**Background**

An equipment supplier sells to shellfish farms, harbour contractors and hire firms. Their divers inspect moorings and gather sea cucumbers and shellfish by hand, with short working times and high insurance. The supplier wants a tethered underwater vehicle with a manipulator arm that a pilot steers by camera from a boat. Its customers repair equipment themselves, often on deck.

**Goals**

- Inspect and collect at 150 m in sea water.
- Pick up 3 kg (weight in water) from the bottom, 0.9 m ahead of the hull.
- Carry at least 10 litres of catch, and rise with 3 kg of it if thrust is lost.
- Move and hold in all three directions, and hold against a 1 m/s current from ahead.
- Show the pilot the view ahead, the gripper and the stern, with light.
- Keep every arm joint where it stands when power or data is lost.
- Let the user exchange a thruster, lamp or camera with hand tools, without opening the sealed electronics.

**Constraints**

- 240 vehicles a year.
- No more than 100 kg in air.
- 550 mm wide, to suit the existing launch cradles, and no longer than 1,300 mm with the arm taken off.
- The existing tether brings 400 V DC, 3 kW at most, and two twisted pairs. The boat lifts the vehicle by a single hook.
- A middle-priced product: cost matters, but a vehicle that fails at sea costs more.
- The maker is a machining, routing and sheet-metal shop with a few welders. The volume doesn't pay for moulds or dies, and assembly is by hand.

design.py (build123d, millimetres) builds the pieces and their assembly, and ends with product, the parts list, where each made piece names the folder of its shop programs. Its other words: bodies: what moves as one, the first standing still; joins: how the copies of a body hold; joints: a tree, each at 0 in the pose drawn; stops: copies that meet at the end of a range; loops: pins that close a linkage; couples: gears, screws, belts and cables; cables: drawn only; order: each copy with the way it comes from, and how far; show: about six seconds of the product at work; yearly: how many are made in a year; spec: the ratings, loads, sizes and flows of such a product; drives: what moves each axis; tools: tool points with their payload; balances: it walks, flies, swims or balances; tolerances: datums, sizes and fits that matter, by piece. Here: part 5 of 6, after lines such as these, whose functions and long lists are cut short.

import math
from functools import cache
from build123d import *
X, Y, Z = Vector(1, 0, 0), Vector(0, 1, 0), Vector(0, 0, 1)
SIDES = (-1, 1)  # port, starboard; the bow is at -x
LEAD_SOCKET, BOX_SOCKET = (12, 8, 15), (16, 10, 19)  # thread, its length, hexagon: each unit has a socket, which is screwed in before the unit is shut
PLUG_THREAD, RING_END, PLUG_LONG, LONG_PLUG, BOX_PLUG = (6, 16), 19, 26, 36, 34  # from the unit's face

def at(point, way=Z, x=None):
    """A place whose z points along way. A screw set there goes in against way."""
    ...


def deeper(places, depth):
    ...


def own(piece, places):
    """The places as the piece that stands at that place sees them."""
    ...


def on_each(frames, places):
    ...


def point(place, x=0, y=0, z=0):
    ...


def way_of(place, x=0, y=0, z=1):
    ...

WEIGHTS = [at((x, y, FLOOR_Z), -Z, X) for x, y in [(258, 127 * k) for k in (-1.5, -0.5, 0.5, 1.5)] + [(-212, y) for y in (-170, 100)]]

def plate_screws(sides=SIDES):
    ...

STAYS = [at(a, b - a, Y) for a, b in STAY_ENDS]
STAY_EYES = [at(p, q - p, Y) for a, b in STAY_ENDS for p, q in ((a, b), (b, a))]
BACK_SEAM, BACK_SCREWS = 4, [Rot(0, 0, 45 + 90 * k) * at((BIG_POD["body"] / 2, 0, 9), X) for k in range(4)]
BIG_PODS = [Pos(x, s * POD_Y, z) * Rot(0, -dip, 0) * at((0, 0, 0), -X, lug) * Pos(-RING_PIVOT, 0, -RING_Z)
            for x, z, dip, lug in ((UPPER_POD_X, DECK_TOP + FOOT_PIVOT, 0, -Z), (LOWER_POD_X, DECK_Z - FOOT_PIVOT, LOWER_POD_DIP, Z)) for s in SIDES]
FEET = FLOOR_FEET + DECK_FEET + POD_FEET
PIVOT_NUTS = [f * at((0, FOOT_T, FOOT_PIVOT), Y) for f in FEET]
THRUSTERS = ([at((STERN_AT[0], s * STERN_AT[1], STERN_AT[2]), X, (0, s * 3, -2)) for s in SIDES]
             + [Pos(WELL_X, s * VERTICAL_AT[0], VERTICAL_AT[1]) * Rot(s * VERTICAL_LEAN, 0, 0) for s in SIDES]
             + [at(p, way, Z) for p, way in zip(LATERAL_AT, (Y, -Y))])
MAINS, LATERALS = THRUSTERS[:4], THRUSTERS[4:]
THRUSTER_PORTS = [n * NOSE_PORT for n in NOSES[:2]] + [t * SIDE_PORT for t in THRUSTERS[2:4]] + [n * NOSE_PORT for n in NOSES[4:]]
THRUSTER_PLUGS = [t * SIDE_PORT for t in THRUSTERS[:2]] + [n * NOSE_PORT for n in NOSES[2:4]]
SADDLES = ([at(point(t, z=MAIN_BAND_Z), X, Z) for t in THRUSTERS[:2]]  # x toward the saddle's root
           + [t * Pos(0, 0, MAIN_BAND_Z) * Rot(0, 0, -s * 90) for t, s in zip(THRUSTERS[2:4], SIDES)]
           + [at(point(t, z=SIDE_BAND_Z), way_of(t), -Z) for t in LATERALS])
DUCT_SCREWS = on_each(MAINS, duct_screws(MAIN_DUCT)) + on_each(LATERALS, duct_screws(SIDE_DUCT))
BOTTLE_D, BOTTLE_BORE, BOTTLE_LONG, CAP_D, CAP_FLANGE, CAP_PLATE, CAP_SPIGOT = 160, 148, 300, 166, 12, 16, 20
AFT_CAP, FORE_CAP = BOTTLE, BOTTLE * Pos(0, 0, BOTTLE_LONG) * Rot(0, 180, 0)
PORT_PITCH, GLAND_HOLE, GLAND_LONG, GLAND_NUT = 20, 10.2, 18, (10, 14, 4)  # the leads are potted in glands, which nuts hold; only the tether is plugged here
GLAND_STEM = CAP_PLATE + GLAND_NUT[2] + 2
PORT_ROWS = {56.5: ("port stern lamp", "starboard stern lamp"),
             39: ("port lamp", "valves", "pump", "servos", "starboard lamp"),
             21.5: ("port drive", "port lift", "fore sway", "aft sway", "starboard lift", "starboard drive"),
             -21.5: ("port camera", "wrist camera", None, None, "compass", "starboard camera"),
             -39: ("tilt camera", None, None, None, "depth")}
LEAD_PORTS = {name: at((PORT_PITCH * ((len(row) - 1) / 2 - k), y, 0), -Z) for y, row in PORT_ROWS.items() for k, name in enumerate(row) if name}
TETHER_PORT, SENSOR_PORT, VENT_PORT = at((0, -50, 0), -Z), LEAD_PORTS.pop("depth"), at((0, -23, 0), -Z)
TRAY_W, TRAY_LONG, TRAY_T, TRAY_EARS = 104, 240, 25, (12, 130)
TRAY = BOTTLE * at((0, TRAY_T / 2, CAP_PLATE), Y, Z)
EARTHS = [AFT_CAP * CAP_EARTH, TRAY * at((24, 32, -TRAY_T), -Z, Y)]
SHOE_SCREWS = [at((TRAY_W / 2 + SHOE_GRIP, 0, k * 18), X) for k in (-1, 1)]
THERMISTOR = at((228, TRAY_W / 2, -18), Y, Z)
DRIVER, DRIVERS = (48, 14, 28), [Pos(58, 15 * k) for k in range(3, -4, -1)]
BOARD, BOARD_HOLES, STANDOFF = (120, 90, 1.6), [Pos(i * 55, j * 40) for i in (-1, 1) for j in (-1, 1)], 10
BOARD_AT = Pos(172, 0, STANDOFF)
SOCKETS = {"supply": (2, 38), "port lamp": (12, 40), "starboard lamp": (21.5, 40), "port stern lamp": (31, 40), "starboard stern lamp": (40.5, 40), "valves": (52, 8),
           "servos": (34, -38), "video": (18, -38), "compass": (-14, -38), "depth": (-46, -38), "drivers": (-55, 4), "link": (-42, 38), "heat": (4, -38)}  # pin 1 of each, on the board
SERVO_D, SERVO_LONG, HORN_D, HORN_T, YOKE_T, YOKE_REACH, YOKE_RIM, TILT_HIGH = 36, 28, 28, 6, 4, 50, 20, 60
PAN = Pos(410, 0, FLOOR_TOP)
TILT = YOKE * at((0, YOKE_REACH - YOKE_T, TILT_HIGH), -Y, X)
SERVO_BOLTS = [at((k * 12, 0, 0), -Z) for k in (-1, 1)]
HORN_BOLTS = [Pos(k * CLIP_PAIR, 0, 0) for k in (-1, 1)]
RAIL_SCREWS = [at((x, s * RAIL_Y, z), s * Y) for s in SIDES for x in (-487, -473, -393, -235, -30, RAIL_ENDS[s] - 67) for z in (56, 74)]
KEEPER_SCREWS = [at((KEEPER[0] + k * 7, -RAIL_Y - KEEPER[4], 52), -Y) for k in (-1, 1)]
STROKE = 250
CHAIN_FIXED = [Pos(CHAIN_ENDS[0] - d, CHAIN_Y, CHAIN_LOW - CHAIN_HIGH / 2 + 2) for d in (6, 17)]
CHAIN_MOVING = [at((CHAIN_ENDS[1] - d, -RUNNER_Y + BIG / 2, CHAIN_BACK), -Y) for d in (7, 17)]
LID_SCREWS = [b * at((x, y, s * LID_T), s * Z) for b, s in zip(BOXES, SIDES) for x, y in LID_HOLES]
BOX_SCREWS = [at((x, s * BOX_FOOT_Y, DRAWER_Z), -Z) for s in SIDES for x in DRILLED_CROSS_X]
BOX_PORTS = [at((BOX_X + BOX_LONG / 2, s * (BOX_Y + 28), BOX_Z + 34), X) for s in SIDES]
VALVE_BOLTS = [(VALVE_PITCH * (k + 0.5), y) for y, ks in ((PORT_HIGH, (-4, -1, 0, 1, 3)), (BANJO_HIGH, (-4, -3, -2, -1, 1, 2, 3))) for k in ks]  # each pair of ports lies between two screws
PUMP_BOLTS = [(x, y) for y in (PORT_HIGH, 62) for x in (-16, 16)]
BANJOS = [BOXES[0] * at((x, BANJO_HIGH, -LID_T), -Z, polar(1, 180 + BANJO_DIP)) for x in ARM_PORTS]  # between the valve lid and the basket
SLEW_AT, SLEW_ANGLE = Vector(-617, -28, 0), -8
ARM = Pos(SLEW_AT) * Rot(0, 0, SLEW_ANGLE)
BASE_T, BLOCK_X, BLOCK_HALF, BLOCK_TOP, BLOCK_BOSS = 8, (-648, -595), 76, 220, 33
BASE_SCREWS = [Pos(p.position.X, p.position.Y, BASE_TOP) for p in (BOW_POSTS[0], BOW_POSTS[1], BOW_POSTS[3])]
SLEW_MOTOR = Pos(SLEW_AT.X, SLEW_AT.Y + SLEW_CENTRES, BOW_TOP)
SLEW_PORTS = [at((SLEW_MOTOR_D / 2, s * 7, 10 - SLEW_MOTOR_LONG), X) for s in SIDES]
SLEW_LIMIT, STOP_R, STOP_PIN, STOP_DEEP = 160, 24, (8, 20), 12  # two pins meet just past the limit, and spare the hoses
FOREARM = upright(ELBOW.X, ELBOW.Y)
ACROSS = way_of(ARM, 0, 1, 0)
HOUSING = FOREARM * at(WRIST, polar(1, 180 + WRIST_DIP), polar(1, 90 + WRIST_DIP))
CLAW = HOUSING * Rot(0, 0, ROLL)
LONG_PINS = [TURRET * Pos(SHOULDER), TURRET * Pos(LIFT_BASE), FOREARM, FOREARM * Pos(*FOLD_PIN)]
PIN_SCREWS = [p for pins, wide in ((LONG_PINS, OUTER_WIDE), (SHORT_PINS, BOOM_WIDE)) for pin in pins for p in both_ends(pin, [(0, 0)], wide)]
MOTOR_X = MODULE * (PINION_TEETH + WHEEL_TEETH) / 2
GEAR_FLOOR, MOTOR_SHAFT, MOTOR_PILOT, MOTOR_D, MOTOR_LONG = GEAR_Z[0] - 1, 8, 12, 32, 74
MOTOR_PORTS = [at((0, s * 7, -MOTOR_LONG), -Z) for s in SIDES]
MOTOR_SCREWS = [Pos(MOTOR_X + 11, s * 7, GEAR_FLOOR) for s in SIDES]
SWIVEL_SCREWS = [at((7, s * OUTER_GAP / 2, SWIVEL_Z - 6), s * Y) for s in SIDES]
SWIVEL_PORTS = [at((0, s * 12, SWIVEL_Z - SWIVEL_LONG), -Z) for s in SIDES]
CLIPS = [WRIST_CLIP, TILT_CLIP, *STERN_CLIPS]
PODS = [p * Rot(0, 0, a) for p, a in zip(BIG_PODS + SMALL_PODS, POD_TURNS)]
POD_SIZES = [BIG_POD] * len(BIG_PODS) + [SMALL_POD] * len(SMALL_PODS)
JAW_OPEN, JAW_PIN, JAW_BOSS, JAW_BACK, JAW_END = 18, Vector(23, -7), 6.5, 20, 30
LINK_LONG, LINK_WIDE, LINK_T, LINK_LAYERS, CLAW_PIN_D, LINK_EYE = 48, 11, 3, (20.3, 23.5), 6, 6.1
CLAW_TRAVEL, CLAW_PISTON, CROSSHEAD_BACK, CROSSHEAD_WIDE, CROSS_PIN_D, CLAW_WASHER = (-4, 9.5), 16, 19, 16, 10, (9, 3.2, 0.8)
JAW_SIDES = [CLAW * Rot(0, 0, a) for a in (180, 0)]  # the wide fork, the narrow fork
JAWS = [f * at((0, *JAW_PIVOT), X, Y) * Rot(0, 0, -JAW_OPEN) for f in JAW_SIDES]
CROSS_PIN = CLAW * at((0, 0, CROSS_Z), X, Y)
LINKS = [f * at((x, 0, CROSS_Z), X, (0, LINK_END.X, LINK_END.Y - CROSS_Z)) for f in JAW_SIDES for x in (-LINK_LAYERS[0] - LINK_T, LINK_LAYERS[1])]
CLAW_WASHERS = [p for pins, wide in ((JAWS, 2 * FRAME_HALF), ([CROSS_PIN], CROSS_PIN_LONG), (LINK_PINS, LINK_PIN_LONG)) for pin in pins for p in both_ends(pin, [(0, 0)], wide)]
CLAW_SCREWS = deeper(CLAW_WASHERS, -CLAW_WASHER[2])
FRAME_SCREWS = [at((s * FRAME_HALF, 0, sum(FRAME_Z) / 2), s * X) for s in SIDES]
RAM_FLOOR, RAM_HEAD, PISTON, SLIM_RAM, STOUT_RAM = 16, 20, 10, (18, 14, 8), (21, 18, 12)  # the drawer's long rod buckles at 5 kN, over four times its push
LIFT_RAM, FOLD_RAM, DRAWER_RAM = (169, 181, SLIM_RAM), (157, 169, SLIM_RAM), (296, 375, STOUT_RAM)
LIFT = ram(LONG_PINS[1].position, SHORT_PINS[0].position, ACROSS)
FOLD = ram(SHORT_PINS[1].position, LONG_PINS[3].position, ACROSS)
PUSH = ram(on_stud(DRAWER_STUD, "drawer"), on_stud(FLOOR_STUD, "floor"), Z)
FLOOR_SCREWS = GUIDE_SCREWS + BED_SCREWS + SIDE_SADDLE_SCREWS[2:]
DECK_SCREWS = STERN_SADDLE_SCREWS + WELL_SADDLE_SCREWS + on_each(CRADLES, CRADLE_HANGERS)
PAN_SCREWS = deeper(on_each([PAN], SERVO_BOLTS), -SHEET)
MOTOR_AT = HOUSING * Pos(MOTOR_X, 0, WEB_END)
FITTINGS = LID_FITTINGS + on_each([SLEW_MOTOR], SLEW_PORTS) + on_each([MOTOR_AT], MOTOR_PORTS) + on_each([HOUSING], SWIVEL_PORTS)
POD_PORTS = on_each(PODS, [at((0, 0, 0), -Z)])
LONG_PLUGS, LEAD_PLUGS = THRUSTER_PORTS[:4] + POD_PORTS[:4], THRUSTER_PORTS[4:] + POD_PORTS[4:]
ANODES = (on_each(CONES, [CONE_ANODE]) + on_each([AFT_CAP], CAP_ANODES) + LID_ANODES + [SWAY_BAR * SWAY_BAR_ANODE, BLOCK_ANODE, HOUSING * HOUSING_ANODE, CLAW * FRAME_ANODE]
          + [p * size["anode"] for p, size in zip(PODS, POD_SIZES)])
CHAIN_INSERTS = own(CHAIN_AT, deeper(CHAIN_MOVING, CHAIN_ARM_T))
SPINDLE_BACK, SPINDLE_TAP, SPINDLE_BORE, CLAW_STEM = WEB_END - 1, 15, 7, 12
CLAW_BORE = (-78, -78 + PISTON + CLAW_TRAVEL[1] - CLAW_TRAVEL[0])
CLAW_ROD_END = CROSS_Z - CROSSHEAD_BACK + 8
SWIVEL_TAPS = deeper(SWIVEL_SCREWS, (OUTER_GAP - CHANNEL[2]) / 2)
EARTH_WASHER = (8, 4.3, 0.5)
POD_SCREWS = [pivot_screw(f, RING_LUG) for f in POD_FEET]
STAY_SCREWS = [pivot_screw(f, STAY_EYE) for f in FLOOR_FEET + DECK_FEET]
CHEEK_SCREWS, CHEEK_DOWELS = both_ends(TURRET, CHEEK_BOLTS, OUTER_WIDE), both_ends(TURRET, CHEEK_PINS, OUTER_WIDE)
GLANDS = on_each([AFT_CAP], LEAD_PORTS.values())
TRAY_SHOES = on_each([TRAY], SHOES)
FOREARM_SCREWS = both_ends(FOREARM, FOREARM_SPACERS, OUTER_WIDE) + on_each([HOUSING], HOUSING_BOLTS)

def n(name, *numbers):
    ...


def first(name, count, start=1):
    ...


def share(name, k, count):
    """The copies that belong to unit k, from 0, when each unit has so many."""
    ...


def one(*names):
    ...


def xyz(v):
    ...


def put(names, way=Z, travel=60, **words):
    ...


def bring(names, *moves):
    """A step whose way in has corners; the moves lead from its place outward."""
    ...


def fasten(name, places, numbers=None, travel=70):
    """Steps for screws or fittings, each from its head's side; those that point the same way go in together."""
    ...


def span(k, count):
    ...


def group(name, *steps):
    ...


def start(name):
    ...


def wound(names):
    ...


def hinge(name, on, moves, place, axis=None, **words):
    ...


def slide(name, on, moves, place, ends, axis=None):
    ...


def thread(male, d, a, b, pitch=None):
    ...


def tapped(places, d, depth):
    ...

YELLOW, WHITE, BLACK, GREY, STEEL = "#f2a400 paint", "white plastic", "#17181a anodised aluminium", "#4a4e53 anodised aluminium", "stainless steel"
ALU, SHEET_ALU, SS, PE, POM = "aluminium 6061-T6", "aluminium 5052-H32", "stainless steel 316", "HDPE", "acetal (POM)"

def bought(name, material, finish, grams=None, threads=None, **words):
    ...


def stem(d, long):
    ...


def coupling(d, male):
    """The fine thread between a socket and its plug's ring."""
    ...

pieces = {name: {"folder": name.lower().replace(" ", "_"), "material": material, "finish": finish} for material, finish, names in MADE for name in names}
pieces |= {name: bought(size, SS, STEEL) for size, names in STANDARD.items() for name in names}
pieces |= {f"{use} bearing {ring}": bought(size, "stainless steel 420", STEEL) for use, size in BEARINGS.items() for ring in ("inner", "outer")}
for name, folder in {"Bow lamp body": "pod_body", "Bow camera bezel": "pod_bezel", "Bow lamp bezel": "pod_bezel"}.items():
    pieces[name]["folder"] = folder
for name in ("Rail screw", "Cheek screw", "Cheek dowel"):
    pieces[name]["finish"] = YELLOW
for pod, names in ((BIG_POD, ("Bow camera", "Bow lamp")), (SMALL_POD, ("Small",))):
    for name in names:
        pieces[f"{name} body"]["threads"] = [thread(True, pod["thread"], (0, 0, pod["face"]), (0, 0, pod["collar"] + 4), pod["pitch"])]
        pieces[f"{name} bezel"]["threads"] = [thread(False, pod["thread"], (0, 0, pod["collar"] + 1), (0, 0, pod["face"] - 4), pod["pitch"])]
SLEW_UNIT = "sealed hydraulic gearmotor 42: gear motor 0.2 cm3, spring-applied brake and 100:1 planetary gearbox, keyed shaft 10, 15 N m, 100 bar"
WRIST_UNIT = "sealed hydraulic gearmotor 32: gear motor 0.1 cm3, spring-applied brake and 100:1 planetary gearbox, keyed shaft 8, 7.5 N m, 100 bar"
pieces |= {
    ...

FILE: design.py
    "Gland": bought("potted penetrator M10 x 1.5 with O-ring, 30 bar", ALU, BLACK, 8, stem(GLAND_NUT[0], GLAND_STEM)),
    "Gland nut": bought("penetrator nut M10 x 1.5", ALU, BLACK, 1, tapped([Pos(0, 0, GLAND_NUT[2])], GLAND_NUT[0], GLAND_NUT[2])),
    "Lead socket": bought("keyed wet-mate bulkhead socket M12 x 1.5 with O-ring and inner pins, five poles, 20 A, 30 bar", SS, STEEL, 20, stem(*LEAD_SOCKET[:2]) + coupling(LEAD_SOCKET[0], True)),
    "Pod socket": bought("keyed wet-mate bulkhead socket M12 x 1.5 with O-ring and 120 mm tails, four poles, 30 bar", SS, STEEL, 20, stem(*LEAD_SOCKET[:2]) + coupling(LEAD_SOCKET[0], True)),
    "Box socket": bought("keyed wet-mate bulkhead socket M16 x 1.5 with O-ring and inner pins, sixteen poles of 3 A or five of 20 A, 30 bar", SS, STEEL, 36, stem(*BOX_SOCKET[:2]) + coupling(BOX_SOCKET[0], True)),
    "Lead plug": bought("keyed wet-mate plug with M12 x 1 locking ring, moulded on its lead, 30 bar", POM, "black plastic", 6, coupling(LEAD_SOCKET[0], False)),
    "Long plug": bought("keyed wet-mate plug with M12 x 1 locking nut, potted on its lead, 30 bar", SS, "#8c8f94 stainless steel", 26, coupling(LEAD_SOCKET[0], False)),
    "Box plug": bought("keyed wet-mate plug with M16 x 1 locking ring, moulded on its lead, 30 bar", POM, "black plastic", 12, coupling(BOX_SOCKET[0], False)),
    "Inner plug": bought("keyed crimp plug, up to five poles, 20 A", "PA6-GF30", "black plastic", 1),
    "Box inner plug": bought("keyed crimp plug, up to sixteen poles, oil-proof", "PA6-GF30", "black plastic", 2),
    "Tether socket": bought("wet-mate bulkhead socket M16 x 1.5, eight poles, supply 400 V 10 A, 30 bar", SS, STEEL, 75, stem(16, CAP_PLATE)),
    "Depth sensor": bought("depth sensor 30 bar, M12 x 1.5, I2C, 5 V", SS, STEEL, 30, stem(12, 14)),
    "Thruster band": bought("worm-drive band clip 12 mm, A4", SS, STEEL, 24, flexible=True),
    "Bottle band": bought("worm-drive band clip 12 mm for 170 to 190, A4", SS, STEEL, 45, flexible=True),
    "Camera band": bought("worm-drive band clip 8 mm, A4", SS, STEEL, 11, flexible=True),
    "Bow window": bought("toughened glass disc 48 x 8", "glass", "clear"),
    "Small window": bought("toughened glass disc 30 x 6", "glass", "clear"),
    "Bow camera module": bought("700-line camera module 42, 12 V 1.5 W", "FR4", "black plastic", 35),
    "Small camera module": bought("700-line camera module 26, 12 V 1.5 W", "FR4", "black plastic", 15),
    "Bow LED module": bought("LED module 42 with driver and reflector, 12 V 20 W", ALU, "chrome", 45),
    "Stern LED module": bought("LED module 26 with driver and reflector, 12 V 20 W", ALU, "chrome", 22),
    "Servo case": bought("sealed servo gearmotor 36, 12 V 6 W, 1.5 N m", ALU, BLACK, 110, tapped(SERVO_BOLTS, 4, 12)),
    "Servo horn": bought("sealed servo gearmotor 36, 12 V 6 W, 1.5 N m", ALU, BLACK, 15, tapped(deeper(HORN_BOLTS, -SERVO_LONG - HORN_T), 3, HORN_T)),
    "Main converter": bought("DC-DC converter 400 V to 48 V, 3 kW, with 10 A fuse", ALU, "aluminium", 1100),
    "Low converter": bought("DC-DC converter 48 V to 12 V, 200 W, with current limit", ALU, "aluminium", 110),
    "Fuse block": bought("fuse block 58 V 80 A with return bar, seven 10 A fuses and one of 5 A", "PA6-GF30", "black plastic", 60),
    "Motor driver": bought("sensorless brushless driver 48 V, 20 A in the phases, supply limited to 8 A", ALU, "blue anodised aluminium", 45),
    "Video multiplexer": bought("four-channel video multiplexer board with line driver and camera outlets, 12 V 1 W", "FR4", "black plastic", 20),
    "Compass": bought("potted tilt-compensated compass, 30 bar, I2C with address strap, 5 V", POM, "black plastic", 70),
    "Standoff": bought("hexagon spacer M3 x 10, male and female", "brass C360", "brass", 2, stem(3, 5) + tapped([Pos(0, 0, STANDOFF)], 3, 8)),
    "Lower chain run": bought("energy chain 16 x 16, R70, with end brackets and threaded inserts", "PA6-GF30", "black plastic"),
    "Upper chain run": bought("energy chain 16 x 16, R70, with end brackets and threaded inserts", "PA6-GF30", "black plastic", threads=tapped(CHAIN_INSERTS, 4, 4)),
    "Valve bank": bought("bank of six 4/3 solenoid valves, four with pilot checks and a relief valve behind each, two with motor spools; restrictors and port O-rings, 12 V 3 W, 100 bar", ALU, "aluminium", 1300),
    "Power pack": bought("power pack: gear pump 0.5 cm3 with strainer, port O-rings and 60 bar relief valve, brushless motor 48 V 300 W with thermal protector", ALU, BLACK, 810),
    "Bladder": bought("compensating bladder 90 ml, M12 x 1.5 stem", "rubber NBR", "black rubber", 45, [thread(True, 12, (0, 0, 0), (0, 0, 10))]),
    "Main fitting": bought("crimped swivel hose fitting M5 with sealing ring, for 6 x 3 braided hose, 250 bar", SS, STEEL, 5, stem(5, 5)),
    "Hose fitting": bought("crimped swivel hose fitting M5 with sealing ring, for 5 x 2 braided hose, 250 bar", SS, STEEL, 4, stem(5, 5)),
    "Banjo": bought("crimped banjo for an M5 bolt, with two sealing rings, for 5 x 2 braided hose, 250 bar", SS, STEEL),
    "Banjo bolt": bought("banjo bolt M5 with hexagon socket, 250 bar", SS, STEEL, None, stem(5, 5)),
    "Slew motor": bought(SLEW_UNIT, SS, BLACK, 720, tapped(SLEW_PORTS, 5, 8)),
    "Slew motor shaft": bought(SLEW_UNIT, SS, STEEL),
    "Wrist motor": bought(WRIST_UNIT, SS, BLACK, 360, tapped(own(Pos(MOTOR_X, 0, GEAR_FLOOR), MOTOR_SCREWS), 3, 8) + tapped(MOTOR_PORTS, 5, 8)),
    "Wrist motor shaft": bought(WRIST_UNIT, SS, STEEL),
    "Claw barrel": bought("hydraulic cylinder 16/6 x 13.5 with two-way swivel, 100 bar", "brass C360", YELLOW, 120, [thread(True, 12, (0, 0, SPINDLE_BACK + CLAW_STEM), (0, 0, SPINDLE_BACK))]),
    "Claw rod": bought("hydraulic cylinder 16/6 x 13.5 with two-way swivel, 100 bar", SS, "chrome", 35, [thread(True, 6, (0, 0, CLAW_ROD_END), (0, 0, CLAW_ROD_END - 10))]),
    "Claw swivel": bought("hydraulic cylinder 16/6 x 13.5 with two-way swivel, 100 bar", ALU, BLACK, 45, tapped(SWIVEL_TAPS, 3, 9) + tapped(SWIVEL_PORTS, 5, 7)),
}
RAMS = {"Shoulder": (LIFT, LIFT_RAM), "Elbow": (FOLD, FOLD_RAM), "Drawer": (PUSH, DRAWER_RAM)}


def stroke(name):
    """How far a cylinder's rod can go in and out from where it stands."""
    (barrel, tip), (body, shut, _) = RAMS[name]
    back = shut - (tip.position - barrel.position).length
    return back, back + body - RAM_HEAD - RAM_FLOOR - PISTON


for name, (_, (*_, (_, bore, rod_d))) in RAMS.items():
    unit = f"hydraulic cylinder {bore}/{rod_d} x {stroke(name)[1] - stroke(name)[0]:.0f}, double-acting, with banjo ports, 100 bar"
    pieces |= {f"{name} barrel": bought(unit, SS, YELLOW), f"{name} head": bought(unit, "brass C360", "brass"), f"{name} rod": bought(unit, SS, "chrome")}

RUNNERS = one("Runner", "Short runner")
WELDMENT = (RUNNERS + one("Bow tube", "Bow rail", "Short mesh", "Back mesh", "Floor mesh", "Front sheet", "Chain arm", "Sway bar") + first("Cross tube", 3)
            + [c for name in ("Drilled cross tube", "Bow diagonal", "Bow stub", "Bow beam", "Basket rib", "Cage bar", "Cage tie", "Cage brace", "Gusset", "Side mesh") for c in n(name, 1, 2)]
            + [c for name in ("Bow post", "Basket rail", "Cage rail", "Float bearer") for c in first(name, 4)] + first("Crush sleeve", 6) + first("Basket post", 8) + first("Basket bar", 6))
THRUSTER_PLUG_NAMES, POD_PLUG_NAMES = first("Long plug", 4) + n("Lead plug", 1, 2), first("Long plug", 4, 5) + first("Lead plug", 4, 3)
POD_ANODES = first("Anode", len(PODS), len(ANODES) - len(PODS) + 1)
POD_INNER_PLUGS = first("Inner plug", len(PODS), len(THRUSTERS) + 1)
PROPELLERS = first("Main propeller", 4) + first("Side propeller", 2)
THRUSTER_TUBES = first("Long tube", 4) + first("Short tube", 2)
SPIDERS, DUCTS = first("Main spider", 4) + first("Side spider", 2), first("Main duct", 4) + first("Side duct", 2)
SADDLE_NAMES = [c for name in ("Stern saddle", "Well saddle", "Side saddle") for c in n(name, 1, 2)]
THRUSTER_NAMES = [f"{side} {use}" for use in ("drive", "lift") for side in ("port", "starboard")] + ["fore sway", "aft sway"]
POD_BODIES = n("Bow camera body", 1, 2) + n("Bow lamp body", 1, 2) + first("Small body", 4)
POD_BEZELS = n("Bow camera bezel", 1, 2) + n("Bow lamp bezel", 1, 2) + first("Small bezel", 4)
POD_MODULES = n("Bow camera module", 1, 2) + n("Bow LED module", 1, 2) + n("Small camera module", 1, 2) + n("Stern LED module", 1, 2)
POD_WINDOWS, POD_RINGS = first("Bow window", 4) + first("Small window", 4), first("Bow window O-ring", 4) + first("Small window O-ring", 4)


def pod_parts(k):
    return [names[k] for names in (POD_BODIES, POD_MODULES, POD_WINDOWS, POD_RINGS, POD_BEZELS, POD_INNER_PLUGS, POD_ANODES, POD_PLUG_NAMES)] + n("Pod socket", k + 1)


def sway_unit(k):
    """All that stands still in a sideways thruster, with its saddle."""
    counts = {"Nose cap": 1, "Tail cone": 1, "Stator": 1, "Shaft wave spring": 1, "Anode": 1, "Saddle pin": 1, "Thruster O-ring": 2, "Shaft bearing outer": 2, "Shaft seal": 2,
              "Bore circlip": 1, "Lead socket": 1, "Inner plug": 1, "Thruster band": 2, "Tail screw": 4, "Nose screw": 4, "Duct screw": 6}
    return [names[k] for names in (THRUSTER_TUBES, SPIDERS, DUCTS, SADDLE_NAMES, THRUSTER_PLUG_NAMES)] + [c for name, count in counts.items() for c in share(name, k, count)]


def small_unit(k):
    return pod_parts(4 + k) + n("Camera saddle", k + 1) + n("Camera band", k + 1) + share("Saddle screw", k, 2)


def pin_ends(*numbers):
    return n("Claw washer", *numbers) + n("Claw screw", *numbers)


bodies = {
    "frame": one("Floor"),
    "drawer": WELDMENT + one("Trim float", "Aft trim float", "Upper chain run", "Valve box", "Pump box", "Valve lid", "Pump lid", "Valve bank", "Power pack", "Bladder", "Drawer barrel", "Drawer head",
                             "Drawer stud", "Stud washer", "Drawer stud screw", "Stud nut", "Base plate", "Slew block", "Upper bush", "Lower bush", "Thrust washer", "Slew motor", "Stop pin")
    + n("Box gasket", 1, 2) + first("Lid screw", len(LID_SCREWS)) + first("Box spacer", 4) + first("Box screw", 4) + first("Valve screw", len(VALVE_BOLTS)) + first("Pump screw", len(PUMP_BOLTS))
    + first("Hose fitting", 6) + first("Main fitting", 4) + first("Banjo", len(BANJOS)) + first("Banjo bolt", len(BANJOS)) + first("Base screw", 3) + first("Block screw", 4)
    + [c for name in ("Box socket", "Box inner plug", "Box plug", "Fill plug", "Slew motor screw", "Block dowel", "Chain arm screw") for c in n(name, 1, 2)]
    + one("Float lid", "Aft float lid") + first("Trim float rod", 8) + first("Trim float nut", 8) + sway_unit(4) + n("Sway bar screw", 1, 2) + first("Anode", 4, 9),
    "slew motor": one("Slew motor shaft", "Slew pinion"),
    "turret": one("Slew post", "Post washer", "Post screw", "Slew wheel", "Turret foot", "Turret pin") + n("Stop pin", 2)
    + one("Cheek", "Starboard cheek") + first("Cheek dowel", 4) + first("Cheek screw", 4) + n("Long pin", 1, 2) + first("Pin screw", 4) + n("Long sleeve", 1, 2),
    "boom": n("Boom plate", 1, 2) + first("Boom bush", 4) + n("Boom strip", 1, 2) + first("Strip screw", 20) + first("Boom spacer", 3) + first("Boom screw", 6)
    + n("Short pin", 1, 2) + first("Pin screw", 4, 9) + first("Short sleeve", 4),
    "forearm": n("Forearm plate", 1, 2) + n("Forearm spacer", 1, 2) + first("Forearm screw", 16) + n("Long pin", 3, 4) + first("Pin screw", 4, 5) + n("Long sleeve", 3, 4)
    + one("Wrist housing", "Wrist cover", "Wrist shim", "Wrist motor", "Claw swivel") + first("Hose fitting", 4, 7) + first("Cover screw", 4) + n("Anode", 13) + small_unit(0)
    + [c for name in ("Motor screw", "Swivel screw", "Cover dowel", "Wrist bearing outer", "Wrist seal") for c in n(name, 1, 2)],
    "wrist motor": one("Wrist motor shaft", "Wrist pinion"),
    "hand": one("Wrist spindle", "Claw barrel", "Claw frame") + n("Wrist bearing inner", 1, 2) + n("Claw frame screw", 1, 2) + n("Jaw pin", 1, 2) + n("Anode", 14) + pin_ends(1, 2, 3, 4),
    "claw rod": one("Claw rod", "Crosshead", "Cross pin") + pin_ends(5, 6),
    "wide jaw": one("Jaw", "Link pin", "Wide fork") + n("Tine", 1, 2) + n("Fork screw", 1, 2) + pin_ends(7, 8),
    "narrow jaw": ["Jaw-2", "Link pin-2", "Narrow fork-1", "Tine tie-1"] + n("Tine", 3, 4) + n("Fork screw", 3, 4) + pin_ends(9, 10),
    **{f"link {k}": n("Claw link", k) for k in range(1, 5)},
    **{f"{name.lower()} barrel": one(f"{name} barrel", f"{name} head") for name in ("Shoulder", "Elbow")},
    **{f"{name.lower()} rod": one(f"{name} rod") for name in ("Shoulder", "Elbow")},
    "pan head": ["Servo horn-1", "Yoke-1", "Yoke tie-1", "Servo case-2"] + n("Yoke screw", 1, 2) + n("Tilt screw", 1, 2),
    "tilt head": ["Servo horn-2"] + small_unit(1),
    **{f"{name} rotor": [PROPELLERS[k]] + [f"{part}-{k + 1}" for part in ("Propeller shaft", "Rotor", "Shaft circlip", "Seal sleeve", "Drive pin", "Propeller screw")] + share("Shaft bearing inner", k, 2) for k, name in enumerate(THRUSTER_NAMES)},
}

# TIG welds in the drawer, on the forks, and on the lifting eye and its spreader; the mesh is tacked
welds = [(r, c) for r in RUNNERS for c in first("Cross tube", 3) + n("Drilled cross tube", 1, 2)]
for k in (1, 2):
    welds += [("Bow tube-1", f"Bow diagonal-{k}"), (f"Bow diagonal-{k}", f"Bow stub-{k}"), (f"Bow stub-{k}", "Cross tube-1"), ("Bow tube-1", f"Bow beam-{k}"), (f"Bow beam-{k}", "Cross tube-1"),
              (f"Bow post-{k}", "Bow tube-1"), (f"Bow post-{k + 2}", f"Bow beam-{k}"), ("Bow rail-1", f"Bow post-{k}"), (f"Basket rail-{k}", "Cross tube-1"), (f"Basket rail-{k}", "Cross tube-2"),
              (f"Basket rail-{k}", "Basket bar-1"), (f"Basket rail-{k + 2}", "Basket bar-2"), (f"Basket rail-{k + 2}", "Basket bar-3"), (f"Cage rail-{k}", "Cross tube-3"), (f"Cage rail-{k}", "Basket bar-1"),
              (f"Cage rail-{k + 2}", "Basket bar-2"), (f"Cage rail-{k}", "Cage bar-1"), (f"Cage rail-{k + 2}", "Cage bar-2"), (f"Side mesh-{k}", f"Basket rail-{k}"), (f"Side mesh-{k}", f"Basket rail-{k + 2}"),
              (f"Basket rail-{k}", "Basket bar-4"), (f"Basket rail-{k + 2}", "Basket bar-5"), (f"Basket post-{k + 4}", "Basket bar-6"), (f"Basket rail-{k}", "Sway bar-1"),
              (f"Basket rib-{k}", f"Bow beam-{k}"), (f"Basket rib-{k}", "Basket bar-3"), (f"Cage tie-{k}", "Basket bar-6"), (f"Cage tie-{k}", f"Basket post-{k + 6}"),
              (f"Cage brace-{k}", f"Cage tie-{k}"), (f"Cage brace-{k}", f"Cage rail-{k + 2}"), (f"Float bearer-{k}", "Cross tube-2"), (f"Float bearer-{k}", "Cross tube-3"),
              (f"Float bearer-{k + 2}", "Cross tube-3"), (f"Gusset-{k}", f"Float bearer-{k + 2}"), (f"Gusset-{k}", f"Basket post-{k + 6}"), (f"Spreader beam-{k}", "Spreader spine-1"),
              ("Front sheet-1", f"Basket rib-{k}"), ("Back mesh-1", f"Basket bar-{k + 3}"), ("Floor mesh-1", f"Drilled cross tube-{k}"), ("Wide fork-1", f"Tine-{k}"), ("Narrow fork-1", f"Tine-{k + 2}"),
              ("Tine tie-1", f"Tine-{k + 2}")]
    welds += [(f"Basket post-{k + 2 * i}", f"{'Basket' if i < 3 else 'Cage'} rail-{k + level}") for i in range(4) for level in (0, 2)]
welds += [(f"Crush sleeve-{k + 1}", f"Drilled cross tube-{k // 3 + 1}") for k in range(6)] + [("Chain arm-1", "Runner-1"), ("Lifting eye-1", "Eye plate-1")]
welds += [("Short mesh-1", c) for c in ("Basket post-3", "Sway bar-1", "Basket bar-6")] + [("Front sheet-1", c) for c in ("Cross tube-1", "Basket bar-3")]
joins = [[a, b, "weld"] for a, b in welds]
for k in range(6):
    tube, shaft, cone = THRUSTER_TUBES[k], f"Propeller shaft-{k + 1}", f"Tail cone-{k + 1}"
    joins += [[f"Stator-{k + 1}", tube, "glue"], [f"Rotor-{k + 1}", shaft, "glue"], [f"Seal sleeve-{k + 1}", shaft, "glue"], [f"Drive pin-{k + 1}", shaft, "press"], [SPIDERS[k], cone, "press"]]
    joins += [[b, shaft, "press"] for b in share("Shaft bearing inner", k, 2)] + [[f"Shaft bearing outer-{2 * k + 1}", tube, "press"]] + [[s, cone, "press"] for s in share("Shaft seal", k, 2)]
    joins += [[b, held, "clamp"] for b in share("Thruster band", k, 2) for held in (tube, SADDLE_NAMES[k])] + [[f"Saddle pin-{k + 1}", SADDLE_NAMES[k], "press"]]
    joins += [[f"Bore circlip-{k + 1}", tube, "snap"], [f"Shaft circlip-{k + 1}", shaft, "snap"], [f"Inner plug-{k + 1}", f"Lead socket-{k + 1}", "press"]]
for k in range(4):
    joins += [[f"Lead tie-{k + 1}", THRUSTER_TUBES[k], "tie"], [f"Pod ring-{k + 1}", POD_BODIES[k], "clamp"], [f"Boom bush-{k + 1}", f"Boom plate-{k // 2 + 1}", "press"]]
    joins += [[f"Camera band-{k + 1}", held, "clamp"] for held in (f"Small body-{k + 1}", f"Camera saddle-{k + 1}")]
joins += [[module, body, "glue"] for module, body in zip(POD_MODULES, POD_BODIES)]  # heat-conducting adhesive, here and on the tray
joins += [[c, "Tray-1", "glue"] for c in one("Low converter", "Video multiplexer", "Fuse block") + first("Motor driver", len(DRIVERS))]
joins += [[plug, module, "press"] for plug, module in zip(POD_INNER_PLUGS, POD_MODULES)] + [[f"Box inner plug-{k}", f"Box socket-{k}", "press"] for k in (1, 2)]
joins += [[f"Heat pad-{k}", f"Heat shoe-{k}", "glue"] for k in range(1, 5)] + [[c, "Turret foot-1", "press"] for c in first("Cheek dowel", 4)]
joins += [[c, "Float-1", "glue"] for c in first("Float sleeve", 4)]
for k in (1, 2):
    joins += [[f"Bottle band-{k}", held, "clamp"] for held in ("Bottle tube-1", f"Cradle-{k}")]
    joins += [[f"Block dowel-{k}", "Slew block-1", "press"], [f"Cover dowel-{k}", "Wrist housing-1", "press"], [f"Wrist seal-{k}", one("Wrist housing", "Wrist cover")[k - 1], "press"]]
joins += [["Tether ring-1", "Lifting eye-1", "linked"], ["Yoke tie-1", "Yoke-1", "tie"], ["Upper bush-1", "Slew block-1", "press"], ["Lower bush-1", "Base plate-1", "press"], ["Turret pin-1", "Turret foot-1", "press"],
          ["Turret pin-1", "Slew post-1", "press"], ["Stop pin-1", "Slew block-1", "press"], ["Stop pin-2", "Turret foot-1", "press"], ["Slew pinion-1", "Slew motor shaft-1", "press"],
          ["Wrist pinion-1", "Wrist motor shaft-1", "press"], ["Cross pin-1", "Crosshead-1", "press"], ["Link pin-1", "Jaw-1", "press"], ["Link pin-2", "Jaw-2", "press"],
          ["Wrist bearing outer-1", "Wrist housing-1", "press"], *[[b, "Wrist spindle-1", "press"] for b in n("Wrist bearing inner", 1, 2)]]

FOLDED = {"drawer": STROKE, "shoulder": 25, "elbow": -50}  # so the claw swings round over the open basket, clear of the float
joints = [
    slide("drawer", "frame", "drawer", PUSH[0], stroke("Drawer"), -X),
    hinge("slew", "drawer", "turret", ARM * Pos(0, 0, BLOCK_TOP - 10), range=[s * SLEW_LIMIT - SLEW_ANGLE for s in SIDES], after=FOLDED),
    hinge("slew motor", "drawer", "slew motor", SLEW_MOTOR),
    hinge("shoulder", "turret", "boom", LONG_PINS[0], ACROSS, range=[-42, 48]),
    hinge("elbow", "boom", "forearm", FOREARM, ACROSS, range=[-52, 38]),
    hinge("wrist", "forearm", "hand", HOUSING * Pos(0, 0, -15), range=[-180, 180]),
    hinge("wrist motor", "forearm", "wrist motor", MOTOR_AT),
    slide("claw", "hand", "claw rod", CLAW * Pos(0, 0, CLAW_BORE[1]), CLAW_TRAVEL),
    hinge("wide jaw", "hand", "wide jaw", JAWS[0], range=[-10, JAW_OPEN]),
    hinge("narrow jaw", "hand", "narrow jaw", JAWS[1], range=[-10, JAW_OPEN]),
    *[hinge(f"link {k + 1}", "claw rod", f"link {k + 1}", p, range=[-10, 10]) for k, p in enumerate(LINKS)],
    hinge("shoulder barrel", "turret", "shoulder barrel", LIFT[0], ACROSS, range=[-35, 35]),
    hinge("elbow barrel", "boom", "elbow barrel", FOLD[0], ACROSS, range=[-15, 15]),
    *[slide(f"{name.lower()} rod", f"{name.lower()} barrel", f"{name.lower()} rod", RAMS[name][0][0] * Pos(0, 0, RAMS[name][1][0] - 10), stroke(name)) for name in ("Shoulder", "Elbow")],
    hinge("pan", "frame", "pan head", PAN * Pos(0, 0, SERVO_LONG - 5), range=[-180, 180]),
    hinge("tilt", "pan head", "tilt head", TILT * Pos(0, 0, SERVO_LONG - 5), range=[-110, 110]),
    *[hinge(name, "drawer" if name == "fore sway" else "frame", f"{name} rotor", t) for name, t in zip(THRUSTER_NAMES, THRUSTERS)],
]
loops = [{"between": [f"{name.lower()} rod", body], "at": xyz(RAMS[name][0][1].position), "axis": xyz(axis)} for name, body, axis in (("Shoulder", "boom", ACROSS), ("Elbow", "forearm", ACROSS))]
loops += [{"between": [f"link {k + 1}", ("wide jaw", "narrow jaw")[k // 2]], "at": xyz(point(p, LINK_LONG)), "axis": xyz(way_of(p))} for k, p in enumerate(LINKS)]
stops = [{"joint": joint, "at": round(end, 2), "between": one(f"{name} rod", f"{name} {part}")}
         for name, joint in (("Shoulder", "shoulder rod"), ("Elbow", "elbow rod"), ("Drawer", "drawer")) for end, part in zip(stroke(name), ("barrel", "head"))]
stops += [{"joint": "claw", "at": end, "between": one("Claw rod", "Claw barrel")} for end in CLAW_TRAVEL]

# At 60 bar a 14 mm piston pushes 920 N and pulls 620 N, and the claw's 16 mm piston 1200 and 1030 N, or 105 N at the tips.
# The gearmotors give half of 0.19 and 0.095 N m x 100, or 9.6 and 4.8 N m, to their pinions, and 11 and 5.5 at best. They run at 780 and 1580 rpm, on 0.2 l/min each with their leak.
# Their springs brake them whenever their valves are centred, and oil frees them. 1.5 l/min is shared through restrictors.
# A knock opens a cylinder's relief at 70 bar (the drawer's at 45), or slips a brake: the slew gives way at 35 N m, with 170 MPa in its pinion's teeth, and the wrist at 15.
# At 2000 rpm the propellers ask 1.5 and 1.4 N m, and push about 130 and 100 N.
drives = [
    {"joint": "drawer", "by": one("Drawer rod", "Drawer barrel"), "rated": 630, "peak": 1140, "speed": 40, "brake": True},
    {"joint": "slew", "by": one("Slew motor", "Slew motor shaft"), "rated": 21, "peak": 24, "speed": 20, "brake": True},
    {"joint": "shoulder", "by": one("Shoulder barrel", "Shoulder rod"), "rated": 68, "peak": 75, "speed": 15, "brake": True},
    {"joint": "elbow", "by": one("Elbow barrel", "Elbow rod"), "rated": 43, "peak": 64, "speed": 20, "brake": True},
    {"joint": "wrist", "by": one("Wrist motor", "Wrist motor shaft"), "rated": 9.5, "peak": 11, "speed": 45, "brake": True},
    {"joint": "claw", "by": one("Claw barrel", "Claw rod"), "rated": 1030, "peak": 1200, "speed": 9, "brake": True},
    {"joint": "pan", "by": ["Servo case-1", "Servo horn-1"], "rated": 1, "peak": 1.5, "speed": 30},
    {"joint": "tilt", "by": ["Servo case-2", "Servo horn-2"], "rated": 1, "peak": 1.5, "speed": 30},
    *[{"joint": name, "by": [f"Stator-{k + 1}", f"Rotor-{k + 1}"], "rated": 1.7, "peak": 3.4, "speed": 12000} for k, name in enumerate(THRUSTER_NAMES)],
]


def thruster_steps(k):
    t, i = THRUSTERS[k], k + 1
    aft, fore = way_of(t), way_of(t, z=-1)
    rings = [[f"Shaft bearing {r}-{2 * k + j}" for r in ("inner", "outer")] for j in (1, 2)]
    at_side, socket_step = "lift" in THRUSTER_NAMES[k], put(f"Lead socket-{i}", way_of(THRUSTER_PORTS[k]), 30)
    return [
        group(f"rotor {i}", start(f"Propeller shaft-{i}"), put(f"Rotor-{i}", fore, 70), put(rings[1], aft, 100), put(f"Seal sleeve-{i}", aft, 50)),
        group(f"tail {i}", start(f"Tail cone-{i}"), put(f"Thruster O-ring-{2 * k + 1}", fore, 15), [put(s, aft, 15) for s in share("Shaft seal", k, 2)], put(SPIDERS[k], aft, 20)),
        group(f"nose {i}", start(f"Nose cap-{i}"), put(f"Thruster O-ring-{2 * k + 2}", aft, 15), [] if at_side else [socket_step, put(f"Inner plug-{i}", aft, 40)]),
        group(f"thruster {i}", start(THRUSTER_TUBES[k]), put(rings[0], aft, 110), put(f"Bore circlip-{i}", aft, 100), put(f"Stator-{i}", aft, 80), put(f"@rotor {i}", aft, 110),
              put(f"Shaft circlip-{i}", fore, 110), put(f"Shaft wave spring-{i}", aft, 100), put(f"@tail {i}", aft, 100), put(share("Tail screw", k, 4), aft, 20), fasten("Anode", ANODES, [i], 10),
              [socket_step, bring(f"Inner plug-{i}", -10 * way_of(THRUSTER_PORTS[k]), 40 * fore)] if at_side else [], put(f"@nose {i}", fore, 30), put(share("Nose screw", k, 4), fore, 40),
              fasten("Plug", THRUSTER_PLUGS, [i], 20) if k < 4 else [], [wound(n("Lead tie", i))] if k < 4 else [],
              put(f"Drive pin-{i}", way_of(t, 1, 0, 0), 30), put(PROPELLERS[k], aft, 40), put(f"Propeller screw-{i}", aft, 30),
              put(DUCTS[k], aft, 70), fasten("Duct screw", DUCT_SCREWS, span(k, 6), 25)),
    ]


def mount_thruster(k):
    away = way_of(SADDLES[k], -1, 0, 0)
    sideways = bring(f"@thruster {k + 1}", 8 * away, 300 * Y)  # between the drawer's starboard posts
    return [put(f"Saddle pin-{k + 1}", away, 20), sideways if THRUSTER_NAMES[k] == "fore sway" else put(f"@thruster {k + 1}", away, 200), wound(share("Thruster band", k, 2))]


def pod_steps(k):
    """The socket's tails are plugged on the module in front of the pod, and coil up behind it."""
    body, module, *front, inner, anode, _, pod_socket = pod_parts(k)
    ahead, back = way_of(PODS[k]), way_of(PODS[k], z=-1)
    return [group(f"module {k + 1}", start(module), put(inner, back, 10)),
            group(f"pod {k + 1}", start(body), [put(f"Pod ring-{k + 1}", back, 60)] if k < 4 else [], put(pod_socket, back, 20), [put(p, ahead, 60) for p in (f"@module {k + 1}", *front)],
                  put(anode, way_of(PODS[k] * POD_SIZES[k]["anode"]), 10), fasten("Camera back screw", on_each(BIG_PODS, BACK_SCREWS), span(k, 4), 15) if k < 2 else [])]


def mount_small(k):
    away, screws = way_of(CLIPS[k], -1, 0, 0), share(("Saddle screw", "Stern lamp screw")[k // 2], k % 2, 2)
    return [put(f"Camera saddle-{k + 1}", away), put(screws, away), put(f"@pod {k + 5}", away), wound(n("Camera band", k + 1))]


def plug_in(name, ports, k, *moves):
    return bring(f"{name}-{k}", 15 * way_of(ports[k - 1]), *moves)


def feet(numbers):
    return [put(n("Foot", *numbers), way_of(FEET[numbers[0] - 1]), 40), put([c for k in numbers for c in share("Foot screw", k - 1, 2)], way_of(FEET[numbers[0] - 1]), 40)]


def cylinder(name):
    return one(f"{name} barrel", f"{name} head", f"{name} rod")


PORT, STARBOARD = -ACROSS, ACROSS
OUT, BACK = way_of(HOUSING), way_of(HOUSING, z=-1)
order = [
    *[s for k in range(6) for s in thruster_steps(k)],
    *[s for k in range(8) for s in pod_steps(k)],
    group("tray", start("Tray-1"), put(one("Main converter", "Low converter", "Video multiplexer") + n("Earth washer", 2), -Z), put(first("Converter screw", 4) + n("Earth lug", 2), -Z), put("Earth screw-2", -Z),
          put(first("Motor driver", len(DRIVERS)) + one("Fuse block") + first("Standoff", 4)), put("Control board-1"), put(first("Board screw", 4))),
    group("aft end", start("Aft cap-1"), put("Cap O-ring-1", -X, 30), put("Cap O-ring-2", -X, 30), put(["Tether socket-1", "Depth sensor-1", "Plug-5"], X, 30),
          put(first("Gland", len(GLANDS)), X, 30), put(first("Gland nut", len(GLANDS)), -X, 30),
          put(n("Anode", 7, 8), X, 30), [put(c, -X) for c in one("Earth washer", "Earth lug", "Earth screw")], put("@tray", -X), put(first("Tray screw", 4), -X, 280),
          *[put(f"Heat shoe-{k + 1}", way_of(p, 1, 0, 0), 30) for k, p in enumerate(TRAY_SHOES)], fasten("Shoe screw", on_each(TRAY_SHOES, SHOE_SCREWS), None, 30),
          *[put(f"Heat pad-{k + 1}", way_of(p, 1, 0, 0), 10) for k, p in enumerate(TRAY_SHOES)], [put(c, way_of(TRAY * THERMISTOR), 20) for c in one("Thermistor", "Thermistor screw")],
          put("Tray guide-1", -X), put(n("Tray guide screw", 1, 2), -X)),
    group("fore end", start("Fore cap-1"), put("Cap O-ring-3", X, 30), put("Cap O-ring-4", X, 30)),
    group("bottle", start("Bottle tube-1"), put("@fore end", -X), put(first("Cap screw", 6, 7), -X, 30), put("@aft end", X, 300), put(first("Cap screw", 6), X, 30)),
    group("spreader", start("Spreader spine-1"), put(n("Spreader beam", 1, 2))),
    group("eye", start("Lifting eye-1"), put("Tether ring-1", -Z, 300), put("Eye plate-1", -Z, 300)),

    group("top", start("Deck-1"), feet([5, 6, 7, 8, 11, 12]), feet([9, 10]), put(SADDLE_NAMES[:4] + n("Cradle", 1, 2), -Z), put(first("Deck screw", len(DECK_SCREWS))),
          put(n("Compass", 1, 2), -Z, 120), put(first("Compass screw", 4), -Z), put("@bottle", Z, 200), wound(n("Bottle band", 1, 2)),
          put("Float-1", Z, 300), put(first("Float sleeve", 4), Z, 240), put(first("Float rod", 4), Z, 280), put(first("Float washer", 4), Z, 80), put(n("Float nut", 2, 4, 6, 8), Z, 80),
          put(first("Rod washer", 4), -Z, 200), put(n("Float nut", 1, 3, 5, 7), -Z, 200), put(n("Eye sleeve", 1, 2), Z, 300), put("@eye", Z, 300),
          put("@spreader", -Z, 200), put(n("Eye washer", 1, 2), -Z, 200), put(n("Eye nut", 1, 2), -Z, 200),
          mount_small(2), mount_small(3), *[mount_thruster(k) for k in range(4)],
          *[[put(f"@pod {k + 1}", SIDES[k % 2] * Y, 100), *fasten("Pod screw", POD_SCREWS, [k + 1], 60), *fasten("Pivot nut", PIVOT_NUTS, [k + 9], 15)] for k in range(4)]),
    *[group(f"stay end {k + 1}", start(f"Stay eye-{k + 1}"), put(f"Stay nut-{k + 1}", way_of(p), 45)) for k, p in enumerate(STAY_EYES)],
    *[group(f"stay {k + 1}", start(f"Stay-{k + 1}"), put(f"@stay end {2 * k + 1}", way_of(p, z=-1), 45), put(f"@stay end {2 * k + 2}", way_of(p), 45)) for k, p in enumerate(STAYS)],
    *[group(name.lower(), start(f"{name}-1"), put(f"Box socket-{k}", X, 30), put(f"Box inner plug-{k}", -X, 10)) for k, name in enumerate(("Valve box", "Pump box"), 1)],
    group("valve unit", start("Valve lid-1"), put(first("Hose fitting", 3) + n("Main fitting", 1, 2) + n("Anode", 9), -Z, 20), put(first("Banjo", len(BANJOS)), Y, 10), put(first("Banjo bolt", len(BANJOS)), Y, 20),
          put("Valve bank-1", -Y), put(first("Valve screw", len(VALVE_BOLTS)), -Y), put("Box gasket-1", -Y), put("@valve box", -Y), put(first("Lid screw", 8), Y, 30), put("Fill plug-1")),
    group("pump unit", start("Pump lid-1"), put(n("Hose fitting", 4) + n("Main fitting", 3, 4) + n("Anode", 10), -Z, 20), put("Power pack-1", Y), put(first("Pump screw", len(PUMP_BOLTS)), Y), put("Bladder-1", Y),
          put("Box gasket-2", Y), put("@pump box", Y), put(first("Lid screw", 8, 9), -Y, 30), put("Fill plug-2")),
    group("drawer", start("Runner-1"), put(first("Cross tube", 3) + n("Drilled cross tube", 1, 2)), put(first("Crush sleeve", 6)), put("Short runner-1"), put("Chain arm-1", Z, 80),
          put(n("Bow beam", 1, 2) + n("Bow stub", 1, 2)), put("Bow tube-1"), put(n("Bow diagonal", 1, 2)), put(first("Bow post", 4)), put("Bow rail-1"),
          put(first("Float bearer", 4), -Z), put(n("Basket rail", 1, 2)), put(n("Basket bar", 1, 4) + one("Sway bar")), put(n("Cage rail", 1, 2)), put("Cage bar-1"), put("Floor mesh-1"),
          put(first("Basket post", 8) + n("Basket rib", 1, 2)), put(n("Gusset", 1, 2), X), put("Basket bar-6", Z, 80), put(n("Cage tie", 1, 2), Z, 80), put(n("Cage brace", 1, 2)), put("Short mesh-1", Z, 200),
          put(n("Basket rail", 3, 4)), put(n("Basket bar", 2, 3, 5)), put(n("Cage rail", 3, 4)), put("Cage bar-2"), put(n("Side mesh", 1, 2), Z, 220), put("Back mesh-1", Z, 220), put("Front sheet-1", Z, 220),
          put(one("Trim float", "Aft trim float"), Z, 220), put(one("Float lid", "Aft float lid"), Z, 80), put(first("Trim float rod", 8), Z, 240), put(first("Trim float nut", 8), Z, 40),
          put([SADDLE_NAMES[4], "Anode-11"], Z, 200), put(n("Sway bar screw", 1, 2), -Z)),
    group("pan head", {"put": ["Servo case-1", "Servo horn-1"]}, put("Yoke-1"), put(n("Yoke screw", 1, 2)), put(["Servo case-2", "Servo horn-2"], -Y), put(n("Tilt screw", 1, 2), Y), wound(one("Yoke tie")), mount_small(1)),
    # The arm
    group("slew drive", {"put": one("Slew motor", "Slew motor shaft")}, put("Slew pinion-1")),
    group("turret foot", start("Turret foot-1"), put("Stop pin-2", -Z, 20), fasten("Cheek dowel", CHEEK_DOWELS, None, 20)),
    group("base plate", start("Base plate-1"), put("Lower bush-1", -Z, 20)),
    group("slew base", start("Slew block-1"), put(one("Upper bush", "Stop pin")), put(n("Block dowel", 1, 2), -Z, 20), fasten("Anode", ANODES, [12], 10), put("Slew post-1", Z, 90),
          put("Slew wheel-1", -Z), put("Thrust washer-1", -Z), put("@base plate", -Z), put(first("Block screw", 4), -Z, 30), put("Post washer-1", -Z, 20), put("Post screw-1", -Z, 20),
          put("@slew drive", -Z), put(n("Slew motor screw", 1, 2), -Z, 80), fasten("Hose fitting", FITTINGS, (5, 6), 20), put("@turret foot"), put("Turret pin-1", PORT)),
    group("wrist cover", start("Wrist cover-1"), put("Wrist seal-2", OUT, 20)),
    group("spindle", start("Wrist spindle-1"), put(["Wrist bearing inner-1", "Wrist bearing outer-1"], BACK, 30), put(["Wrist bearing inner-2", "Wrist bearing outer-2"], OUT, 30)),
    *[group(f"fork {k + 1}", start(name), put(share("Tine", k, 2), way_of(JAWS[k], 0, 1, 0), 30), [put("Tine tie-1", way_of(JAWS[k], 1, 0, 0), 20)] * k) for k, name in enumerate(one("Wide fork", "Narrow fork"))],
    group("wrist drive", {"put": one("Wrist motor", "Wrist motor shaft")}, fasten("Hose fitting", FITTINGS, (7, 8), 20)),
    *[group(f"jaw {k + 1}", start(f"Jaw-{k + 1}"), put(f"Link pin-{k + 1}", way_of(jaw)), put(f"@fork {k + 1}", way_of(jaw, 0, 1, 0), 30), put(share("Fork screw", k, 2), way_of(jaw, 1, 0, 0), 30)) for k, jaw in enumerate(JAWS)],
    group("wrist", start("Wrist housing-1"), put("Wrist seal-1", BACK, 110), put("@wrist drive", BACK, 130), put(n("Motor screw", 1, 2), OUT), put(one("Wrist pinion") + n("Cover dowel", 1, 2), OUT),
          put("@spindle", OUT), put("Wrist shim-1", OUT), put("@wrist cover", OUT),
          put(first("Cover screw", 4), OUT), put(one("Claw barrel", "Claw rod", "Claw swivel"), BACK, 180), fasten("Swivel screw", on_each([HOUSING], SWIVEL_SCREWS), None, 30),
          fasten("Hose fitting", FITTINGS, (9, 10), 20), put("Claw frame-1", OUT, 40), fasten("Claw frame screw", on_each([CLAW], FRAME_SCREWS)), fasten("Anode", ANODES, [13, 14], 10), put("Crosshead-1", OUT, 90), put("Cross pin-1", way_of(CROSS_PIN)),
          *[[put(f"@jaw {k + 1}", way_of(JAW_SIDES[k], 0, 1, 0)), put(f"Jaw pin-{k + 1}", way_of(JAWS[k]))] for k in (0, 1)],
          *[put(f"Claw link-{k}", way_of(LINKS[k - 1], z=-1 if k % 2 else 1), 30) for k in (1, 3, 2, 4)], fasten("Claw washer", CLAW_WASHERS, None, 20), fasten("Claw screw", CLAW_SCREWS, None, 20), mount_small(0)),
    *[group(f"boom side {k + 1}", start(f"Boom plate-{k + 1}"), put(share("Boom bush", k, 2), way, 20)) for k, way in enumerate((PORT, STARBOARD))],
    group("boom", start("@boom side 1"), put(n("Boom strip", 1, 2) + first("Boom spacer", 3) + n("Short pin", 1, 2), STARBOARD), put(first("Strip screw", 10) + first("Boom screw", 3) + n("Pin screw", 9, 11), PORT),
          put(n("Short sleeve", 1, 3), STARBOARD), put(cylinder("Shoulder"), STARBOARD), put(cylinder("Elbow"), STARBOARD), put(n("Short sleeve", 2, 4), STARBOARD), put("@boom side 2", STARBOARD),
          put(first("Strip screw", 10, 11) + first("Boom screw", 3, 4) + n("Pin screw", 10, 12), STARBOARD)),
    group("arm", start("@boom"), put(n("Long pin", 1, 2, 3, 4), PORT, 80), put(n("Long sleeve", 1, 3), STARBOARD), put(n("Long sleeve", 2, 4), PORT),
          put("Forearm plate-2", STARBOARD), put(n("Forearm spacer", 1, 2), PORT), put("@wrist", PORT, 120), put("Forearm plate-1", PORT), fasten("Forearm screw", FOREARM_SCREWS),
          put("@slew base", -Z, 100), put("Cheek-1", PORT), put("Starboard cheek-1", STARBOARD), fasten("Cheek screw", CHEEK_SCREWS, None, 30), fasten("Pin screw", PIN_SCREWS, range(1, 9), 30)),
    # The vehicle
    start("Floor-1"), *feet([1, 2, 3, 4]), put(one("Port guide", "Starboard guide", "Chain bed") + SADDLE_NAMES[5:]), *fasten("Floor screw", FLOOR_SCREWS),
    put(one("Port rail", "Starboard rail")), *fasten("Rail screw", RAIL_SCREWS), put("Chain keeper-1", -Y), *fasten("Keeper screw", KEEPER_SCREWS),
    *mount_thruster(5), put("@pan head", Z, 200), *fasten("Pan screw", PAN_SCREWS),
    put("Floor stud-1"), put("@drawer", -X, 800), put("Drawer stud-1"), put(cylinder("Drawer"), Z, 200), put(n("Stud washer", 1, 2), Z, 200), put(one("Drawer stud screw", "Floor stud screw"), Z, 200),
    put("Floor stud washer-1", -Z), put(n("Stud nut", 1, 2), -Z), *mount_thruster(4),
    put(first("Box spacer", 4), Z, 200), bring("@valve unit", -10 * Y, 200 * Z), bring("@pump unit", 10 * Y, 200 * Z), *fasten("Box screw", BOX_SCREWS),
    put(one("Lower chain run", "Upper chain run"), Z, 220), *fasten("Chain bed screw", CHAIN_FIXED), *fasten("Chain arm screw", CHAIN_MOVING, None, 25),
    *[put(f"@stay {k + 1}", SIDES[k % 2] * Y) for k in range(4)], put("@top", Z, 300), *[bring(n("Pivot nut", *range(k + 1, 9, 2)), 30 * X, 80 * s * Y) for k, s in enumerate(SIDES)], *fasten("Stay screw", STAY_SCREWS),
    *[plug_in(name, ports, k + 1, 300 * SIDES[k % 2] * Y) for name, ports in (("Long plug", LONG_PLUGS), ("Box plug", BOX_PORTS)) for k in range(len(ports))],
    plug_in("Lead plug", LEAD_PLUGS, 1, 116 * Z, -300 * Y), *[plug_in("Lead plug", LEAD_PLUGS, k, 400 * Y) for k in (2, 4)], *[plug_in("Lead plug", LEAD_PLUGS, k, -40 * Z, 200 * X) for k in (5, 6)],
    put(first("Trim weight", len(WEIGHTS)), -Z), put(first("Weight screw", 2 * len(WEIGHTS)), -Z), put(n("Batten", 1, 2), -Z), put("Port plate-1", -Y), put("Starboard plate-1", Y), *fasten("Plate screw", plate_screws()),
    put("@arm", Z, 300), *fasten("Base screw", BASE_SCREWS, None, 30), plug_in("Lead plug", LEAD_PLUGS, 3, 100 * Z),
]

# Supply: the tether brings 400 V DC, 7.5 A, to its socket from the console, whose stop button opens the contactor and so cuts every drive.
#   One of its twisted pairs takes the video up from the multiplexer's line driver, and the other is the board's RS-485 link.
# 48 V, 62 A from the main converter to the fuse block. Behind 10 A each: seven brushless drivers, for six thrusters (8 A at most; 20 A in the phases
#   at a start) and the power pack (6.5 A). Behind 5 A: the low converter (3 A). All at once they take 57.5 A.
# 12 V, 11 A from the low converter to the control board, where each branch has its fuse: four lamps (1.7 A each) behind a MOSFET, twelve valve coils
#   (0.25 A each) on its low-side drivers, the pan and tilt servos (0.5 A each), and four cameras with their multiplexer. Shut valves brake the arm.
#   The valves' registers are enabled only while the processor holds their latch line low, so that every coil is off while it starts or is reset.
#   A diode and a capacitor carry the processor through the dip of a blowing fuse.
# 5 V, 0.1 A from the board's module: the link, the depth sensor and, behind a fuse, two compasses with different I2C addresses.
#   The sockets of the depth sensor and the compasses are JST PH, of four and five poles, so that their plugs fit none that carries 12 V.
#   The thermistor on the tray goes to input A6: from 60 C the processor cuts the thrust back, and at 70 C it stops thrusters and pump.
# The tether's earth core is screwed to the aft cap's bare floor and to the tray, on toothed washers; the caps' screws and their bare seats bond the tube.
#   The console trips on leakage. The tether's strain grip hangs on the lifting eye's ring.
# Each lead is potted in a gland of the aft cap, and ends in a keyed plug at its unit; those of the servos and compasses come moulded into them.
# The hoses are braided, for 250 bar: 5 x 2, which bend to a radius of 20, and for supply and return 6 x 3, which bend to 30.
# The drawer's leads run through the energy chain. The arm's lead and hoses are tied at the basket's corner and in the turret, and between them
#   stands a free bight of 480, of which the slew's ends take 370. Beyond the turret's tie they bow forward between the cheeks, and rise behind
#   the shoulder's cylinder
LEAD, THIN_LEAD, HOSE, MAIN_HOSE = (6, "#f2b400 rubber"), (5, "#f2b400 rubber"), (5, "black rubber"), (6, "black rubber")
WIRE, FLEX, EARTH_WIRE = (2, "black rubber"), (4, "grey rubber"), (2.5, "green rubber")  # one core, several cores


def cable(kind, *way):
    """A name sets the body for what follows. A place is passed along its z, a point in the direction of its neighbours."""
    spots = []
    for step in way:
        if isinstance(step, str):
            body = step
        else:
            spots.append((body, step.position, way_of(step)) if isinstance(step, Location) else (body, Vector(step), None))
    legs = [Vector(), *((b[1] - a[1]) * (b[1] - a[1]).length for a, b in zip(spots, spots[1:])), Vector()]
    return {"d": kind[0], "finish": kind[1], "through": [[body, xyz(p), xyz(d or (legs[k] + legs[k + 1]).normalized())] for k, (body, p, d) in enumerate(spots)]}


def into(port, long):
    """Into the tail of the plug or fitting that stands there."""
    return port * at((0, 0, long), -Z)


def to_thruster(k):
    return into(THRUSTER_PORTS[k], LONG_PLUG if k < len(MAINS) else PLUG_LONG)


def to_pod(k):
    return into(POD_PORTS[k], LONG_PLUG if k < len(BIG_PODS) else PLUG_LONG)


def on_tray(x, y, z, way=X):
    return TRAY * at((x, y, z), way)


def over_tray(*points):
    return [point(TRAY, *p) for p in points]


def past_tray(x, side, way=Z):
    """In the gap between the tray's edge and the bore, beside the shoes."""
    return on_tray(x, side * (TRAY_W / 2 + 11), -TRAY_T / 2, way)


def plug(name, across=0):
    """Down into a socket of the control board."""
    return TRAY * BOARD_AT * at((SOCKETS[name][0], SOCKETS[name][1] + across, BOARD[2] + 3), -Z)


def tail(name):
    """Where the wires of a gland in the aft cap start."""
    return ["frame", AFT_CAP * LEAD_PORTS[name] * at((0, 0, -GLAND_STEM), -Z)]


def from_tether(x, y):
    return ["frame", AFT_CAP * TETHER_PORT * at((x, y, -CAP_PLATE - 4), -Z)]


def lug(k, way=-1):
    return EARTHS[k] * at((14, 0, EARTH_WASHER[2] + 2), way * X)


LANE_Y, LANE_PITCH, LANE_TURN = 90, 7, 22
LANES = dict(zip(PORT_ROWS, ((399, 301), (388, 309), (372, 317), (341, 325), (328, 333))))  # by the row of glands: the height of its lanes, and the x at which they drop
